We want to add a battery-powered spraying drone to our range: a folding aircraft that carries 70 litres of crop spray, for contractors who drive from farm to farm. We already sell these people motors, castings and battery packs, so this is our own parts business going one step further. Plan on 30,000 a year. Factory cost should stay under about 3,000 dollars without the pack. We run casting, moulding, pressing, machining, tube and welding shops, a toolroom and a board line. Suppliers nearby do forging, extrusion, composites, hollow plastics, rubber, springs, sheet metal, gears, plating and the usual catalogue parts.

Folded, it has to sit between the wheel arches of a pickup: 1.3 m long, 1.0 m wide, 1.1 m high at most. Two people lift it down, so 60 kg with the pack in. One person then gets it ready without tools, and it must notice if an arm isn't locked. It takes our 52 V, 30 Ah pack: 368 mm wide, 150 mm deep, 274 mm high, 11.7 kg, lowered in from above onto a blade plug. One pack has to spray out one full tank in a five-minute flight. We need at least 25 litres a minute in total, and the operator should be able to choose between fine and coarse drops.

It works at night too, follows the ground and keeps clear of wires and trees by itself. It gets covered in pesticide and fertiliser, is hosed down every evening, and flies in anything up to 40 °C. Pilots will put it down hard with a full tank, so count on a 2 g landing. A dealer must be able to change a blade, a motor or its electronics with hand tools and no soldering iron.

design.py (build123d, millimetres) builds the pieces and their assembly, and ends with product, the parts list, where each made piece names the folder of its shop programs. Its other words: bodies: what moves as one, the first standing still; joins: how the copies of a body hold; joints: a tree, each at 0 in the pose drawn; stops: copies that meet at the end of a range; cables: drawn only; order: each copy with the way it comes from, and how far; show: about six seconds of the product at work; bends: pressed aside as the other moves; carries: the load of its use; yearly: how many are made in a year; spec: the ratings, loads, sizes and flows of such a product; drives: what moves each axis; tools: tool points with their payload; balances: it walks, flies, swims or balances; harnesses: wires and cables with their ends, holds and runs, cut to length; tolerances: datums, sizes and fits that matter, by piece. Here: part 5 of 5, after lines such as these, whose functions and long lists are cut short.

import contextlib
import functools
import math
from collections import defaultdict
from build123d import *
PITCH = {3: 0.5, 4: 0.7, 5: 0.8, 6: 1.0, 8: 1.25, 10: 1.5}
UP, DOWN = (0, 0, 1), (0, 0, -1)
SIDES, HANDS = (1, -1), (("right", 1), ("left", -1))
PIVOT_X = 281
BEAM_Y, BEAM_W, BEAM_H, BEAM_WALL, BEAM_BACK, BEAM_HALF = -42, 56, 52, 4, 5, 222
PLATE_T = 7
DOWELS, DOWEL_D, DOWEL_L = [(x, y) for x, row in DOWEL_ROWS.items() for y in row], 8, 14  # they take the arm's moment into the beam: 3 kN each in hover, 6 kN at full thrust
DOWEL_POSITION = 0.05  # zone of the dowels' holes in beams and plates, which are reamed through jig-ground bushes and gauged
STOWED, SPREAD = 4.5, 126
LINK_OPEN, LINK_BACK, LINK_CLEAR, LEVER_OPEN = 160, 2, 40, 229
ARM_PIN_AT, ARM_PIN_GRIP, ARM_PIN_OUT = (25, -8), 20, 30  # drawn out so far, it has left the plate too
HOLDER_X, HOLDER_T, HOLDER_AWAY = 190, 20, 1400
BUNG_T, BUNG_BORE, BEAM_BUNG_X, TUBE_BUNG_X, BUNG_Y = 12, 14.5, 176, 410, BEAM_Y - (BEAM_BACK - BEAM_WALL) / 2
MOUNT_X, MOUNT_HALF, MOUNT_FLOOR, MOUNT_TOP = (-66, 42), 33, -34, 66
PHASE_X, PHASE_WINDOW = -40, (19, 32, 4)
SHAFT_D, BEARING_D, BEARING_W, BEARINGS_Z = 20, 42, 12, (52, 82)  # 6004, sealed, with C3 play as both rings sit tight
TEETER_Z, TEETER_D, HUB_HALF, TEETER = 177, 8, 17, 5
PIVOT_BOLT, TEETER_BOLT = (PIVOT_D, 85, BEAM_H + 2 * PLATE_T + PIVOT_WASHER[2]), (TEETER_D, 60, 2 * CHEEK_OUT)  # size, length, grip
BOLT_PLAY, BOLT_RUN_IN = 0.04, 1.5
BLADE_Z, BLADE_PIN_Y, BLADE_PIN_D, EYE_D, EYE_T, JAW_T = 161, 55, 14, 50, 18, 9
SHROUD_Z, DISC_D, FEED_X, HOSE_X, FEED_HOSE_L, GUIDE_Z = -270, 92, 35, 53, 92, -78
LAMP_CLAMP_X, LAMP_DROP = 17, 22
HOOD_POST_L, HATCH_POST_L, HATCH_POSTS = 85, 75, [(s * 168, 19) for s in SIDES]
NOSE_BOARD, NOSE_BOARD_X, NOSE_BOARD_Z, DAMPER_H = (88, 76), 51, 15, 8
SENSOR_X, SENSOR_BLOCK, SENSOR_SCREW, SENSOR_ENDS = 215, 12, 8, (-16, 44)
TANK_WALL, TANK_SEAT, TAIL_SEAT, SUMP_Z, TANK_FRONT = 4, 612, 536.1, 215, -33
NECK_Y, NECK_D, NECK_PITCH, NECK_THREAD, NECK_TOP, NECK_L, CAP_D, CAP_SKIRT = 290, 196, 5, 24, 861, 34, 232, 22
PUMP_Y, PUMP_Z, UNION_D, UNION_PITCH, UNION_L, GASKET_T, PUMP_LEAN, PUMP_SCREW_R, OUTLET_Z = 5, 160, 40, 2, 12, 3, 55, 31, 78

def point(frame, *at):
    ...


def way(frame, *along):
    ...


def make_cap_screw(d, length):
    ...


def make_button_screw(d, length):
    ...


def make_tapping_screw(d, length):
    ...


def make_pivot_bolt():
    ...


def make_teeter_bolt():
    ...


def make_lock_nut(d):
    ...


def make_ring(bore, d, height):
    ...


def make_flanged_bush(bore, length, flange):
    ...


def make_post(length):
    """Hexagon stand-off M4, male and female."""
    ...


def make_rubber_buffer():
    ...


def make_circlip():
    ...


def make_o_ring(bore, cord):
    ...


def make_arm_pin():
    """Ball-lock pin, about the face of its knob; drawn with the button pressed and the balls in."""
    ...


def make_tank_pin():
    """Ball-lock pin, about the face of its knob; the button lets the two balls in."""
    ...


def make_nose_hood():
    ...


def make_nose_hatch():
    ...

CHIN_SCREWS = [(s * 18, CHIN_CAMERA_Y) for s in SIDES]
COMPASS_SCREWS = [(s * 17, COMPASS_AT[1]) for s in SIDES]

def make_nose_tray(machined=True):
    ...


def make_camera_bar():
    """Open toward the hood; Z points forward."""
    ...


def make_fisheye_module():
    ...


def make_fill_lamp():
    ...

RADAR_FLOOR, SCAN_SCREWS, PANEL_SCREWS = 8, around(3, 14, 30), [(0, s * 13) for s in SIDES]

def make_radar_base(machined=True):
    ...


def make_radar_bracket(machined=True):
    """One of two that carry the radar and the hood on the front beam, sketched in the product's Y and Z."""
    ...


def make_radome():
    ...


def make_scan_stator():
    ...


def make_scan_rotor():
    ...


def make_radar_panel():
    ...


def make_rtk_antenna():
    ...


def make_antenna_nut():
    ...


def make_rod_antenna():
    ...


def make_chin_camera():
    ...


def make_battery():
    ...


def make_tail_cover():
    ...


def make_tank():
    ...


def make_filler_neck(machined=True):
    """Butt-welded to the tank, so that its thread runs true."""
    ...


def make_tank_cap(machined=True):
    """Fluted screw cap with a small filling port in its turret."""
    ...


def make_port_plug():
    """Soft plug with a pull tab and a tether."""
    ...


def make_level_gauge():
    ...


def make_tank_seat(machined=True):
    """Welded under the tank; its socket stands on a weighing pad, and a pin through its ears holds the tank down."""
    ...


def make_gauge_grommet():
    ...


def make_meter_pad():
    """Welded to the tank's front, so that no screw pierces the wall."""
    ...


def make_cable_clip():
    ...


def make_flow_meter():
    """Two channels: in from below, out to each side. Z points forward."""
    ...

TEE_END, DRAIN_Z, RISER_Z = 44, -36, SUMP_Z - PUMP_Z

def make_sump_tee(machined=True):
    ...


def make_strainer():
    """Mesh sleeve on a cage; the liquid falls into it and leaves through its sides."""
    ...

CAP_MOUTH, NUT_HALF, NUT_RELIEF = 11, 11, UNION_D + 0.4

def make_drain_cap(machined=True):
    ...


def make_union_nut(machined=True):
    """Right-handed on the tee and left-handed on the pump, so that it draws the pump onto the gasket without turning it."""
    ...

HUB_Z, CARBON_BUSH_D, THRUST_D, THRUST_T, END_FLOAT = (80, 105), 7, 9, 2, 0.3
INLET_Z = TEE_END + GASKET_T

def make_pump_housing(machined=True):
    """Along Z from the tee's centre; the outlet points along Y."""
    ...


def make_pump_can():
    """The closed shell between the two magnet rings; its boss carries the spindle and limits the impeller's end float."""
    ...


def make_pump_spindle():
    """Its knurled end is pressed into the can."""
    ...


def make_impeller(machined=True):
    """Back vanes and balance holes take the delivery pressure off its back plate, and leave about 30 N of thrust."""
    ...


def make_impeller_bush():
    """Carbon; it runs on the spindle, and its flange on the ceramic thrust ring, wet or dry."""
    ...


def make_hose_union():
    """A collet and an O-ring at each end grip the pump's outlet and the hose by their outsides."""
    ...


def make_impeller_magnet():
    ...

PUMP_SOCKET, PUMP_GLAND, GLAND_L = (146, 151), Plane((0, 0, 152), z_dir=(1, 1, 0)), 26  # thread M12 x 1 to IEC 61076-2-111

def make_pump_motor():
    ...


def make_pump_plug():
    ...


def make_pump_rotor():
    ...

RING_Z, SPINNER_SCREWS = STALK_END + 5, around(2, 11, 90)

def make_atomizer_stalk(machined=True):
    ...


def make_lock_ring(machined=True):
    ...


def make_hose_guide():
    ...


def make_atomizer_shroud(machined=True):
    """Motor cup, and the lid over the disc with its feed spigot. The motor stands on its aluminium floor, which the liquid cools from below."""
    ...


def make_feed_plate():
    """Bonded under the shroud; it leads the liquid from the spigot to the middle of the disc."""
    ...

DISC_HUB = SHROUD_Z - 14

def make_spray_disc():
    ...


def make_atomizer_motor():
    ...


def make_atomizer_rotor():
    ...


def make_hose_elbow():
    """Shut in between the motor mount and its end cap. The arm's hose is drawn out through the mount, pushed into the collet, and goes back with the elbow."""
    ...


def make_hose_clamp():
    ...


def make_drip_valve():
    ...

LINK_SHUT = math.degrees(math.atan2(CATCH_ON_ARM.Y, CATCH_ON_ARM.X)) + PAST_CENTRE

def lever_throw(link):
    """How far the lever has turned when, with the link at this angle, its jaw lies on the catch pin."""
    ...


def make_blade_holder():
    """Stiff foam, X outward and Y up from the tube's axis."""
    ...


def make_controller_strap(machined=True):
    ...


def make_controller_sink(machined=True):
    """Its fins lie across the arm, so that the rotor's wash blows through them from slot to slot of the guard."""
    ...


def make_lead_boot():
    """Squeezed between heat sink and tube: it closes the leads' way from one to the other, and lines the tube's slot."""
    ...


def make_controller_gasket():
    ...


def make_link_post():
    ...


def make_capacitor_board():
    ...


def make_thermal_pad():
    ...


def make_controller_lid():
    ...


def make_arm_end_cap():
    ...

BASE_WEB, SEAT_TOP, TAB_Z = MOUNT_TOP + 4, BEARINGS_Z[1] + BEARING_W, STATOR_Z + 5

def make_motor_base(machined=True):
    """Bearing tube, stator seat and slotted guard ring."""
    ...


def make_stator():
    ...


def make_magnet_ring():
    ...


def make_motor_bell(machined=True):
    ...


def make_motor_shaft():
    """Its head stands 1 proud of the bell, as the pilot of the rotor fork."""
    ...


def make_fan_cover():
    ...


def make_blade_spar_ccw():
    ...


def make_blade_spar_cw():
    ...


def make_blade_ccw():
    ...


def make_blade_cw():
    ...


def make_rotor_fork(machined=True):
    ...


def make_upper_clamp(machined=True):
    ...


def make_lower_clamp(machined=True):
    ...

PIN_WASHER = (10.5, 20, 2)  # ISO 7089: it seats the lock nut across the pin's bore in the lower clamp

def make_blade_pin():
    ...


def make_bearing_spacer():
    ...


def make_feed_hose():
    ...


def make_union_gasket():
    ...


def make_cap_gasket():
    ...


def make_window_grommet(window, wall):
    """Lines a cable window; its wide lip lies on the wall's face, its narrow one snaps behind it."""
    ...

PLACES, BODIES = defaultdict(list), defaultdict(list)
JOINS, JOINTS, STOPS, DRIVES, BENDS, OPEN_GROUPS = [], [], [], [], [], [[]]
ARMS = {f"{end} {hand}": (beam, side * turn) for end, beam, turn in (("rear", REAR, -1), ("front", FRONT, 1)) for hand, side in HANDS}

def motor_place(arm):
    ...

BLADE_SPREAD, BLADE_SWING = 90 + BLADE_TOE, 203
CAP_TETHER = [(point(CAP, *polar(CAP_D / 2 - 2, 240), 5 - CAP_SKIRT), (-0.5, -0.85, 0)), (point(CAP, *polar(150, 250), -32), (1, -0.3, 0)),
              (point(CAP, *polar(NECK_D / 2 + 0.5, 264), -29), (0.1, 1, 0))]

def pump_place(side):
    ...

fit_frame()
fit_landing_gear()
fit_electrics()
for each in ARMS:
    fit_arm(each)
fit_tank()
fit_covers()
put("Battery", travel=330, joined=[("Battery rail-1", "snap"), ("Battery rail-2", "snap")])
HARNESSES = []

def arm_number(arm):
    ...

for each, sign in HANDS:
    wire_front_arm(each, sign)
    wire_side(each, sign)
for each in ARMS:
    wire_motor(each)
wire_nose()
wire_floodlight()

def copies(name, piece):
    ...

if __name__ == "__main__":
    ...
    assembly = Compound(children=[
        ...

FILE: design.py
        *copies("Link post", make_link_post()),  # Link post
        *copies("Capacitor board", make_capacitor_board()),  # Capacitor board
        *copies("Controller gasket", make_controller_gasket()),  # Controller gasket
        *copies("Lead boot", make_lead_boot()),  # Lead boot
        *copies("Thermal pad", make_thermal_pad()),  # Thermal pad
        *copies("Controller sink", make_controller_sink()),  # Controller sink
        *copies("Controller lid", make_controller_lid()),  # Controller lid
        *copies("Controller strap", make_controller_strap()),  # Controller strap
        *copies("Hose elbow", make_hose_elbow()),  # Hose elbow
        *copies("Atomizer stalk", make_atomizer_stalk()),  # Atomizer stalk
        *copies("Feed hose", make_feed_hose()),  # Feed hose
        *copies("Hose clamp", make_hose_clamp()),  # Hose clamp
        *copies("Hose guide", make_hose_guide()),  # Hose guide
        *copies("Lock ring", make_lock_ring()),  # Lock ring
        *copies("Drip valve", make_drip_valve()),  # Drip valve
        *copies("Atomizer motor", make_atomizer_motor()),  # Atomizer motor
        *copies("Atomizer rotor", make_atomizer_rotor()),  # Atomizer rotor
        *copies("Atomizer shroud", make_atomizer_shroud()),  # Atomizer shroud
        *copies("Feed plate", make_feed_plate()),  # Feed plate
        *copies("Spray disc", make_spray_disc()),  # Spray disc
        *copies("Arm end cap", make_arm_end_cap()),  # Arm end cap
        *copies("Motor base", make_motor_base()),  # Motor base
        *copies("Bearing outer ring", make_ring(27.1, BEARING_D, BEARING_W)),  # Bearing outer ring
        *copies("Bearing inner ring", make_ring(SHAFT_D, 27, BEARING_W)),  # Bearing inner ring
        *copies("Bearing spacer", make_bearing_spacer()),  # Bearing spacer
        *copies("Motor grommet", make_window_grommet(PHASE_WINDOW, BASE_WEB - MOUNT_TOP)),  # Motor grommet
        *copies("Stator", make_stator()),  # Stator
        *copies("Magnet ring", make_magnet_ring()),  # Magnet ring
        *copies("Motor bell", make_motor_bell()),  # Motor bell
        *copies("Motor shaft", make_motor_shaft()),  # Motor shaft
        *copies("Circlip", make_circlip()),  # Circlip
        *copies("Fan cover", make_fan_cover()),  # Fan cover
        *copies("Rotor fork", make_rotor_fork()),  # Rotor fork
        *copies("Rubber buffer", make_rubber_buffer()),  # Rubber buffer
        *copies("Upper clamp", make_upper_clamp()),  # Upper clamp
        *copies("Teeter bush", make_flanged_bush(TEETER_D, 9, 15)),  # Teeter bush
        *copies("Blade pin", make_blade_pin()),  # Blade pin
        *copies("Washer M10", make_ring(*PIN_WASHER)),  # Washer M10
        *copies("Wear washer", make_ring(BLADE_PIN_D + 0.2, 46, 1)),  # Wear washer
        *copies("Blade cw", make_blade_cw()),  # Blade cw
        *copies("Blade spar cw", make_blade_spar_cw()),  # Blade spar cw
        *copies("Lower clamp", make_lower_clamp()),  # Lower clamp
        *copies("Teeter bolt", make_teeter_bolt()),  # Teeter bolt
        *copies("Pivot bolt", make_pivot_bolt()),  # Pivot bolt
        *copies("Arm pin", make_arm_pin()),  # Arm pin
        *copies("Blade holder", make_blade_holder()),  # Blade holder
        *copies("Blade ccw", make_blade_ccw()),  # Blade ccw
        *copies("Blade spar ccw", make_blade_spar_ccw()),  # Blade spar ccw
        *copies("Tank", make_tank()),  # Tank
        *copies("Tank seat", make_tank_seat()),  # Tank seat
        *copies("Tank pin", make_tank_pin()),  # Tank pin
        *copies("Sump tee", make_sump_tee()),  # Sump tee
        *copies("Filler neck", make_filler_neck()),  # Filler neck
        *copies("Meter pad", make_meter_pad()),  # Meter pad
        *copies("Flow meter", make_flow_meter()),  # Flow meter
        *copies("Strainer", make_strainer()),  # Strainer
        *copies("Union gasket", make_union_gasket()),  # Union gasket
        *copies("Drain cap", make_drain_cap()),  # Drain cap
        *copies("Union nut", make_union_nut()),  # Union nut
        *copies("Pump can", make_pump_can()),  # Pump can
        *copies("Pump spindle", make_pump_spindle()),  # Pump spindle
        *copies("Impeller", make_impeller()),  # Impeller
        *copies("Impeller bush", make_impeller_bush()),  # Impeller bush
        *copies("Impeller magnet", make_impeller_magnet()),  # Impeller magnet
        *copies("Pump seal", make_o_ring(49, 1.5)),  # Pump seal
        *copies("Pump housing", make_pump_housing()),  # Pump housing
        *copies("Thrust ring", make_ring(5.2, THRUST_D, THRUST_T)),  # Thrust ring
        *copies("Pump motor", make_pump_motor()),  # Pump motor
        *copies("Pump rotor", make_pump_rotor()),  # Pump rotor
        *copies("Pump plug", make_pump_plug()),  # Pump plug
        *copies("Hose union", make_hose_union()),  # Hose union
        *copies("Cable clip", make_cable_clip()),  # Cable clip
        *copies("Gauge grommet", make_gauge_grommet()),  # Gauge grommet
        *copies("Level gauge", make_level_gauge()),  # Level gauge
        *copies("Cap gasket", make_cap_gasket()),  # Cap gasket
        *copies("Tank cap", make_tank_cap()),  # Tank cap
        *copies("Port plug", make_port_plug()),  # Port plug
        *copies("Tail cover", make_tail_cover()),  # Tail cover
        *copies("Hood post", make_post(HOOD_POST_L)),  # Hood post
        *copies("Hatch post", make_post(HATCH_POST_L)),  # Hatch post
        *copies("Nose hood", make_nose_hood()),  # Nose hood
        *copies("RTK antenna", make_rtk_antenna()),  # RTK antenna
        *copies("Antenna nut", make_antenna_nut()),  # Antenna nut
        *copies("Camera bar", make_camera_bar()),  # Camera bar
        *copies("Fill lamp", make_fill_lamp()),  # Fill lamp
        *copies("Fisheye module", make_fisheye_module()),  # Fisheye module
        *copies("Radar base", make_radar_base()),  # Radar base
        *copies("Scan stator", make_scan_stator()),  # Scan stator
        *copies("Scan rotor", make_scan_rotor()),  # Scan rotor
        *copies("Radar panel", make_radar_panel()),  # Radar panel
        *copies("Radome", make_radome()),  # Radome
        *copies("Radar bracket", make_radar_bracket()),  # Radar bracket
        *copies("Nose tray", make_nose_tray()),  # Nose tray
        *copies("Chin camera", make_chin_camera()),  # Chin camera
        *copies("Rod antenna", make_rod_antenna()),  # Rod antenna
        *copies("Nose hatch", make_nose_hatch()),  # Nose hatch
        *copies("Battery", make_battery()),  # Battery
        *copies("Button screw M4x35", make_button_screw(4, 35)),  # Button screw M4x35
        *copies("Button screw M4x45", make_button_screw(4, 45)),  # Button screw M4x45
        *copies("Button screw M4x8", make_button_screw(4, 8)),  # Button screw M4x8
        *copies("Button screw M5x12", make_button_screw(5, 12)),  # Button screw M5x12
        *copies("Button screw M5x16", make_button_screw(5, 16)),  # Button screw M5x16
        *copies("Button screw M5x8", make_button_screw(5, 8)),  # Button screw M5x8
        *copies("Lock nut M10", make_lock_nut(10)),  # Lock nut M10
        *copies("Lock nut M3", make_lock_nut(3)),  # Lock nut M3
        *copies("Lock nut M4", make_lock_nut(4)),  # Lock nut M4
        *copies("Lock nut M5", make_lock_nut(5)),  # Lock nut M5
        *copies("Lock nut M6", make_lock_nut(6)),  # Lock nut M6
        *copies("Lock nut M8", make_lock_nut(8)),  # Lock nut M8
        *copies("Screw M3x14", make_cap_screw(3, 14)),  # Screw M3x14
        *copies("Screw M3x16", make_cap_screw(3, 16)),  # Screw M3x16
        *copies("Screw M3x6", make_cap_screw(3, 6)),  # Screw M3x6
        *copies("Screw M3x8", make_cap_screw(3, 8)),  # Screw M3x8
        *copies("Screw M4x14", make_cap_screw(4, 14)),  # Screw M4x14
        *copies("Screw M4x16", make_cap_screw(4, 16)),  # Screw M4x16
        *copies("Screw M4x25", make_cap_screw(4, 25)),  # Screw M4x25
        *copies("Screw M4x60", make_cap_screw(4, 60)),  # Screw M4x60
        *copies("Screw M4x8", make_cap_screw(4, 8)),  # Screw M4x8
        *copies("Screw M5x10", make_cap_screw(5, 10)),  # Screw M5x10
        *copies("Screw M5x16", make_cap_screw(5, 16)),  # Screw M5x16
        *copies("Screw M5x40", make_cap_screw(5, 40)),  # Screw M5x40
        *copies("Screw M6x16", make_cap_screw(6, 16)),  # Screw M6x16
        *copies("Screw M6x45", make_cap_screw(6, 45)),  # Screw M6x45
        *copies("Screw M6x80", make_cap_screw(6, 80)),  # Screw M6x80
        *copies("Tapping screw 2.9x16", make_tapping_screw(2.9, 16)),  # Tapping screw 2.9x16
        *copies("Tapping screw 2.9x9.5", make_tapping_screw(2.9, 9.5)),  # Tapping screw 2.9x9.5
        *copies("Tapping screw 3.5x13", make_tapping_screw(3.5, 13)),  # Tapping screw 3.5x13
    ])


def made(material, finish, *names, **more):
    return {name: {"folder": name.lower().replace(" ", "_"), "material": material, "finish": finish, **more} for name in names}


def bought(name, sold_as, finish, material, grams, *threads, **more):
    return {name: {"bought": sold_as, "finish": finish, "material": material, "grams": grams, "threads": list(threads), **more}}


def thread(d, start, end, male=False, pitch=None):
    return {"male": male, "d": d, "pitch": pitch or PITCH[d], "from": list(start), "to": list(end)}


def on_axis(d, z0, z1, male=False, pitch=None, at=(0, 0)):
    return thread(d, (*at, z0), (*at, z1), male, pitch)


def bolt_thread(d, length, grip):
    return on_axis(d, -length, BOLT_RUN_IN - grip, True)


def dowel_pattern(seat, bores):
    """The drawing's call-out for a piece's dowel holes: from the face that seats, and two of the holes."""
    return {"datums": [seat, bores[0], bores[3]], "features": [{"at": at, "size": "H7", "position": DOWEL_POSITION} for at in bores]}


def every_arm(**values):
    return {f"{arm} {joint.replace('_', ' ')}": value for arm in ARMS for joint, value in values.items()}


STANDARDS = {"Screw": "ISO4762", "Button screw": "ISO7380", "Tapping screw": "TAPPING", "Lock nut": "ISO10511"}
LOCKING = dict.fromkeys(("Screw", "Button screw"), ", with locking patch")
LEFT_HAND = {"left": True}
GREY, BLACK, BLACK_COAT, STEEL = "#9aa1a8 plastic", "#1f2124 plastic", "#1b1d20 paint", "stainless steel"
ROTOR_MOTOR = "frameless outrunner motor 155 x 16, 36 slots 42 poles, 65 rpm/V, 52 V 4000 W"
PUMP_MOTOR = "brushless pump motor 52 V 240 W with driver and magnet coupling"
ATOMIZER_MOTOR = "brushless atomizer motor 32 x 49, 52 V 360 W with driver"
SCAN_MOTOR = "direct-drive scan motor 42 x 30, 12 V 15 W with encoder and rotary coupler"
FLOODLIGHT = "LED floodlight 12 V 20 W, ten lenses"
LOAD_CELL = "tension and compression load cell 100 kg, cross-load compensated, with swivel head and built-in amplifier, 12 V, CAN"
ROTOR_THRUST = 320  # a quarter of the 130 kg that may take off
TURNS = {**every_arm(rotor=1080), "rear right disc": 2160, "rear left disc": 2160, "right pump": 2160, "left pump": 2160, "radar": 720}

product = {
    "name": "Agricultural spraying drone",
    "yearly": 30000,
    "pieces": {
        **made("aluminium 6061-T6", "#1b1d20 anodised", "Front beam", "Rear beam", "Side beam", "Corner bracket", "Front crossbar", "Rear crossbar", "Sensor block"),
        **made("aluminium 6061-T6", BLACK_COAT, "Skid", "Hinge plate a", "Hinge plate b", "Upper clamp", "Lower clamp", "Radar bracket"),
        **made("aluminium A380", BLACK_COAT, "Front socket right", "Front socket left", "Rear socket right", "Rear socket left", "Arm root", "Latch lever", "Motor mount", "Motor base",
               "Rotor fork", "Controller sink", "Controller strap", "Atomizer shroud"),
        **made("aluminium A380", "aluminium", "Motor bell", "Avionics case", "Avionics lid"),
        **made("aluminium A380", "#4b5055 paint", "Radar base"),
        **made("stainless steel 304", STEEL, "Blade pin", "Bearing spacer", "Pivot sleeve"),
        **made("stainless steel 420", STEEL, "Motor shaft", "Catch pin", "Latch link"),
        **made("bolt steel 23MnB4", "zinc steel", "Pivot bolt", threads=[bolt_thread(*PIVOT_BOLT)]),
        **made("bolt steel 23MnB4", "zinc steel", "Teeter bolt", threads=[bolt_thread(*TEETER_BOLT)]),
        **made("PC-ABS", GREY, "Nose hood", "Nose hatch", "Nose tray", "Tail cover", "Radome"),
        **made("PC-ABS", "#4b5055 plastic", "Camera bar"),
        **made("PA6-GF30", "#b4bcc6 plastic", "Fan cover"),
        **made("PA6-GF30", "#3a3f44 plastic", "Controller lid"),
        **made("PA6-GF30", "#3a3f44 plastic", "Blade ccw", "Blade cw", "Blade spar ccw", "Blade spar cw"),
        **made("PA6-GF30", BLACK, "Crossbar tee", "Lamp clamp", "Battery rail", "Arm collar", "Controller guard", "Arm end cap", "Atomizer stalk", "Hose guide", "Feed plate"),
        **made("PP-GF30", BLACK, "Spray disc", "Pump can", "Impeller"),
        **made("PP-GF30", BLACK, "Pump housing", threads=[on_axis(UNION_D, INLET_Z, INLET_Z + UNION_L, True, UNION_PITCH) | LEFT_HAND]),
        **made("PP-GF30", BLACK, "Union nut", threads=[on_axis(UNION_D, -NUT_HALF, -GASKET_T / 2, False, UNION_PITCH), on_axis(UNION_D, GASKET_T / 2, NUT_HALF, False, UNION_PITCH) | LEFT_HAND]),
        **made("PP-GF30", BLACK, "Drain cap", threads=[on_axis(UNION_D, 0, CAP_MOUTH, False, UNION_PITCH)]),
        **made("HDPE", BLACK, "Sump tee", threads=[on_axis(UNION_D, DRAIN_Z, DRAIN_Z + UNION_L, True, UNION_PITCH)] + [thread(UNION_D, (s * TEE_END, 0, 0), (s * (TEE_END - UNION_L), 0, 0), True, UNION_PITCH) for s in SIDES]),
        **made("HDPE", "#e6e6e2 plastic", "Filler neck", threads=[on_axis(NECK_D, -NECK_THREAD, 0, True, NECK_PITCH)]),
        **made("HDPE", "#e6e6e2 plastic", "Tank", "Tank seat", "Meter pad"),
        **made("PP", GREY, "Tank cap", threads=[on_axis(NECK_D, -CAP_SKIRT, 0, False, NECK_PITCH)]),
        **made("PP", "#f0561e plastic", "Lock ring"),
        **made("TPE", "#f0561e plastic", "Port plug"),
        **made("TPU", "clear", "Feed hose"),
        **made("foam", "#26282b plastic", "Blade holder", "Beam bung", "Tube bung"),
        **made("rubber FKM", "black rubber", "Union gasket", "Cap gasket"),
        **made("rubber EPDM", "black rubber", "Lead boot"),
        **made("silicone", "black rubber", "Controller gasket", "Power gasket", "Avionics gasket", "Upper cable seal", "Lower cable seal", "Feed seal"),
        **made("PBT-GF30 V0", BLACK, "Power case", "Power lid", "Terminal comb"),
        **made("silicone", "#8fa3b8 plastic", "Thermal pad"),
        **made("FR4", "green", "Controller board", "Capacitor board", "Flight board", "Spray board", "Power board"),
        **{name: {"bought": f"{STANDARDS[kind]} {size} stainless{LOCKING.get(kind, '')}", "material": "stainless steel 304", "finish": STEEL}
           for name in PLACES for kind, _, size in [name.rpartition(" ")] if kind in STANDARDS},
        **{f"Bearing {ring} ring": {"bought": "BEARING 6004, sealed 2RS, play C3", "material": "bearing steel 100Cr6", "finish": STEEL} for ring in ("inner", "outer")},
        "Washer M5": {"bought": "ISO7089 M5 stainless", "material": "stainless steel 304", "finish": STEEL},
        "Washer M10": {"bought": "ISO7089 M10 stainless", "material": "stainless steel 304", "finish": STEEL},
        **bought("Crush sleeve", "spacer 5.3 x 7 x 25, stainless", STEEL, "stainless steel 304", 3.2),
        **bought("Joint sleeve", "dowel sleeve 6.1 x 10 x 25, stainless", STEEL, "stainless steel 304", 9.7),
        "Latch pin": {"bought": "ISO2338 6x16 stainless", "material": "stainless steel 304", "finish": STEEL},
        "Plate dowel": {"bought": "ISO2338 8x14 stainless", "material": "stainless steel 304", "finish": STEEL},
        "Pump seal": {"bought": "ORING 49x1.5", "material": "rubber FKM"},
        **bought("Pump spindle", "ground pin 5 x 44, knurled at one end, stainless 316", STEEL, "stainless steel 316", 4.6),
        **bought("Impeller bush", "flanged carbon-graphite bush 5 x 7 x 27, flange 9", BLACK, "carbon graphite", 1),
        **bought("Thrust ring", "lapped alumina thrust washer 5.2 x 9 x 2", "#e6e6e2 plastic", "ceramic", 0.3),
        **bought("Hose union", "push-in straight union for 12 mm tube, FKM seals, 10 bar", BLACK, "PP", 12),
        **bought("Circlip", "shaft circlip DIN 471 20 x 1.2", "blackened steel", "spring steel", 1.5, flexible=True),
        **bought("Pivot bush", "wrapped plain bush ISO 3547 10 x 12 x 12, bronze-backed PTFE", "bronze", "phosphor bronze", 3.4),
        **bought("Pivot washer", "heavy washer DIN 7349 10.5 x 25 x 4, stainless", STEEL, "stainless steel 304", 12.7),
        **bought("Friction washer", "acetal thrust washer 12 x 40 x 1, bevelled", BLACK, "acetal (POM)", 1.5),
        **bought("Teeter bush", "flanged polymer bush 8 x 10 x 10, flange 15", BLACK, "acetal (POM)", 0.6),
        **bought("Wear washer", "PTFE thrust washer 14.2 x 46 x 1", "#55585c plastic", "PTFE", 3.2),
        **bought("Rubber buffer", "rubber buffer 15 x 25 with M4 stud", "black rubber", "rubber EPDM", 6, on_axis(4, -5, 0, True)),
        **bought("Board damper", "silicone vibration mount 7 x 8, M3 male and female", "black rubber", "silicone", 1, on_axis(3, -3, 0, True), on_axis(3, DAMPER_H - 5.2, DAMPER_H)),
        **bought("Compass", "potted three-axis compass module 12 V, CAN", BLACK, "PC", 9, *[on_axis(3, 0, 7, at=(x, 0)) for x, _ in COMPASS_SCREWS]),
        **bought("Hood post", "hexagon stand-off M4 x 85, male and female", "aluminium", "aluminium 6061-T6", 12, on_axis(4, -5, 0, True), on_axis(4, HOOD_POST_L - 10, HOOD_POST_L)),
        **bought("Hatch post", "hexagon stand-off M4 x 75, male and female", "aluminium", "aluminium 6061-T6", 11, on_axis(4, -5, 0, True), on_axis(4, HATCH_POST_L - 10, HATCH_POST_L)),
        **bought("Arm tube", "roll-wrapped carbon fibre tube 54 x 50 x 814, slotted", "#25272a plastic", "carbon fibre", 405),
        **bought("Stator", ROTOR_MOTOR, "copper", "electrical steel M270-35A", 950),
        **bought("Magnet ring", ROTOR_MOTOR, "#b9b9b6 paint", "mild steel S235", 365),
        **bought("Pump motor", PUMP_MOTOR, BLACK, "aluminium 6061-T6", 210, on_axis(12, *PUMP_SOCKET, True, 1)),
        **bought("Pump plug", "angled M12 power plug, four poles, sealed", BLACK, "TPU", 8, on_axis(12, *PUMP_SOCKET, False, 1)),
        **bought("Pump rotor", PUMP_MOTOR, STEEL, "stainless steel 430", 90),
        **bought("Impeller magnet", "encapsulated ring magnet 21 x 11 x 11 with a flat in its bore, six poles", BLACK, "PP", 18),
        **bought("Atomizer motor", ATOMIZER_MOTOR, BLACK_COAT, "aluminium 6061-T6", 170, *[on_axis(3, SHROUD_Z + 3, SHROUD_Z + 10, at=at) for at in SPINNER_SCREWS]),
        **bought("Atomizer rotor", ATOMIZER_MOTOR, STEEL, "stainless steel 316", 12, on_axis(3, DISC_HUB + 3, DISC_HUB + 10)),
        **bought("Scan stator", SCAN_MOTOR, BLACK_COAT, "aluminium 6061-T6", 70, *[on_axis(3, RADAR_FLOOR, RADAR_FLOOR + 7, at=at) for at in SCAN_SCREWS]),
        **bought("Scan rotor", SCAN_MOTOR, "aluminium", "aluminium 6061-T6", 45, *[on_axis(3, 31, 38, at=at) for at in PANEL_SCREWS]),
        **bought("Radar panel", "phased-array radar panel 77 GHz, fed through the scan motor's coupler", "#2c5a3c plastic", "aluminium 6061-T6", 230),
        **bought("Tail radar", "rear and downward radar module 12 V 4 W", BLACK, "PC", 120),

        **bought("Fisheye module", "stereo fisheye camera module 12 V 4 W", "#0c0d10 plastic", "PC", 45),
        **bought("Fill lamp", "collimator lens 10 mm for the camera module's fill light", "chrome", "PC", 1),
        **bought("Chin camera", "pilot's camera 12 V 2 W, sealed", "#5c6166 plastic", "PC", 70, *[on_axis(3, -8, 0, at=(x, 0)) for x, _ in CHIN_SCREWS]),
        **bought("RTK antenna", "RTK helix antenna with M12 stud", GREY, "ASA", 45, on_axis(12, -12, 0, True, 1.75)),
        "Antenna nut": {"bought": "ISO4035 M12"},
        **bought("Rod antenna", "radio link rod antenna with M6 stud", BLACK, "PC", 14, on_axis(6, 0, 11, True)),
        **bought("Floodlight", FLOODLIGHT, BLACK_COAT, "aluminium A380", 170, *[thread(3, (s * 6, 0, 0), (s * (LAMP_CLAMP_X - 4), 0, 0)) for s in SIDES]),
        **bought("Floodlight lens", FLOODLIGHT, "#e2d6bd plastic", "PC", 4),
        **bought("Battery", "flight battery 14S 52 V 30 Ah with management, fuse, thermistors and electronic switch", "#8b8f92 plastic", "PC", 11700),
        **bought("Battery socket", "sealed blade battery socket with flange, 60 V 450 A, 900 A for 10 s", BLACK, "PBT-GF30 V0", 210),
        **bought("Power terminal", "solder-in stud terminal M5 with nut, 200 A", "brass", "copper", 7),
        **bought("Supply socket", "board socket for 8 mm bullet plugs, two poles, 170 A, 300 A for 10 s", BLACK, "PBT-GF30 V0", 10),
        **bought("Phase socket", "board socket for 8 mm bullet plugs, three poles, 170 A, 300 A for 10 s", BLACK, "PBT-GF30 V0", 15),
        **bought("Link post", "board-to-board power pin 2.5 with shoulder 4 x 6, 50 A", "tin", "copper", 0.9),
        **bought("Load cell", LOAD_CELL, STEEL, "stainless steel 304", 55),
        **bought("Weighing pad", LOAD_CELL, STEEL, "stainless steel 304", 35),
        **bought("Tank pin", "ball-lock pin 5 x 32 with push button, stainless", STEEL, "stainless steel 304", 9),
        **bought("Arm pin", "ball-lock pin 5 x 20 with push button, stainless", STEEL, "stainless steel 304", 7.5),
        **bought("Lock sensor", "inductive proximity switch M8 x 1, 60 long, 12 V, range 4 mm on all metals", STEEL, "stainless steel 304", 12, on_axis(8, *SENSOR_ENDS, True, 1)),
        **bought("Sensor nut", "thin nut M8 x 1 of the proximity switch", STEEL, "stainless steel 304", 1.3, on_axis(8, 0, 3, False, 1)),
        **bought("Gauge grommet", "tank grommet for a 25 mm hole, bore 19", "black rubber", "rubber FKM", 5),
        **bought("Beam grommet", "open cable grommet for a window 62 x 40 in a 5 mm wall", "black rubber", "rubber EPDM", 3.5),
        **bought("Case grommet", "open cable grommet for a window 62 x 40 in a 7.5 mm wall", "black rubber", "rubber EPDM", 4.3),
        **bought("Loom grommet", "slit slide-in cable grommet 26 x 27 for 14 to 18 mm", "black rubber", "rubber EPDM", 6),
        **bought("Motor grommet", "open cable grommet for a window 32 x 19 in a 4 mm wall", "black rubber", "silicone", 1.6),
        **bought("Level gauge", "capacitive level probe 500 mm, 12 V", BLACK, "PP", 75),
        **bought("Flow meter", "two-channel electromagnetic flow meter 12 V, 40 L/min, push-in ports, CAN", BLACK, "PP-GF30", 240),
        **bought("Cable clip", "weld-on spring clip for cables of 4 to 6.5 mm", BLACK, "HDPE", 0.5, flexible=True),
        **bought("Strainer", "mesh strainer sleeve 25 x 90", STEEL, "stainless steel 316", 12),
        **bought("Hose elbow", "bulkhead elbow, push-in for 10 mm tube to 10 mm barb, FKM seal, 10 bar", BLACK, "PP", 11),
        **bought("Hose clamp", "stepless ear clamp 14.5, 6 wide", STEEL, "stainless steel 304", 1.5),
        **bought("Drip valve", "diaphragm anti-drip valve, 10 mm barbs", BLACK, "PP", 30),
    },
    "bodies": BODIES,  # battery, tank, caps and plugs come off by hand, but count with the frame
    "joins": JOINS,
    "joints": sorted(JOINTS, key=lambda joint: list(BODIES).index(joint["moves"])),
    "stops": STOPS,
    "bends": BENDS,
    "drives": DRIVES,
    "tolerances": {
        **{beam: dowel_pattern((BEAM_BUNG_X, BEAM_Y, BEAM_H / 2), [(s * x, y, t * (BEAM_H - BEAM_WALL) / 2) for t in SIDES for s in SIDES for x, y in DOWELS])
           for beam in ("Front beam", "Rear beam")},
        **{plate: dowel_pattern((BEAM_Y, BEAM_BUNG_X - PIVOT_X, t * BEAM_H / 2), [(y, x - PIVOT_X, t * (BEAM_H + PLATE_T) / 2) for x, y in DOWELS])
           for plate, t in (("Hinge plate a", 1), ("Hinge plate b", -1))},
    },
    "tools": [{"on": "Tank-1", "at": [0, 170, 560], "payload_kg": 70}],
    "balances": True,
    "carries": [{"on": ["Load cell-1", "Load cell-2", "Load cell-3"], "newtons": 780}],
    "harnesses": HARNESSES,
    "cables": [{"d": 1.5, "finish": "#e6e6e2 plastic", "through": [["frame", *spot] for spot in CAP_TETHER]}],
    "order": OPEN_GROUPS[0],
    "show": [
        {"move": every_arm(holder=HOLDER_AWAY), "seconds": 0.7},
        {"move": every_arm(link=LINK_CLEAR - LINK_OPEN), "seconds": 0.5},
        *[{"move": {f"{end} {hand} {joint}": value for hand, _ in HANDS}, "seconds": seconds}
          for end in ("front", "rear") for joint, value, seconds in (("pin", ARM_PIN_OUT, 0.3), ("fold", SPREAD - STOWED, 1.6))],
        *[{"move": every_arm(link=link - LINK_OPEN, lever=lever_throw(link)), "seconds": 0.1, "steady": True} for link in (LINK_CLEAR, 50, 58, 66, 74, LINK_SHUT)],
        {"move": every_arm(blade_1=-BLADE_SPREAD, blade_2=BLADE_SPREAD), "seconds": 1.0},
        {"move": TURNS, "seconds": 3, "steady": True},
    ],
    "spec": {"grams": 52000, "volts": 52,
             "loads": [{"in": f"Pump housing-{n}", "bar": 3} for n in (1, 2)]
                      + [{"on": f"Rotor fork-{arm_number(arm)}", "newtons": ROTOR_THRUST, "way": way(motor_place(arm), *UP)} for arm in ("rear right", "front right")],
             # The tank is vented, and 0.1 bar is its head; from the impellers to the drip valves the liquid is under 3 bar at most
             "flows": [{"of": "water", "bar": 0.1, "in": [0, PUMP_Y, SUMP_Z - 6], "out": point(pump_place(s), 0, 46, OUTLET_Z), "bore": 6} for s in SIDES]},
}
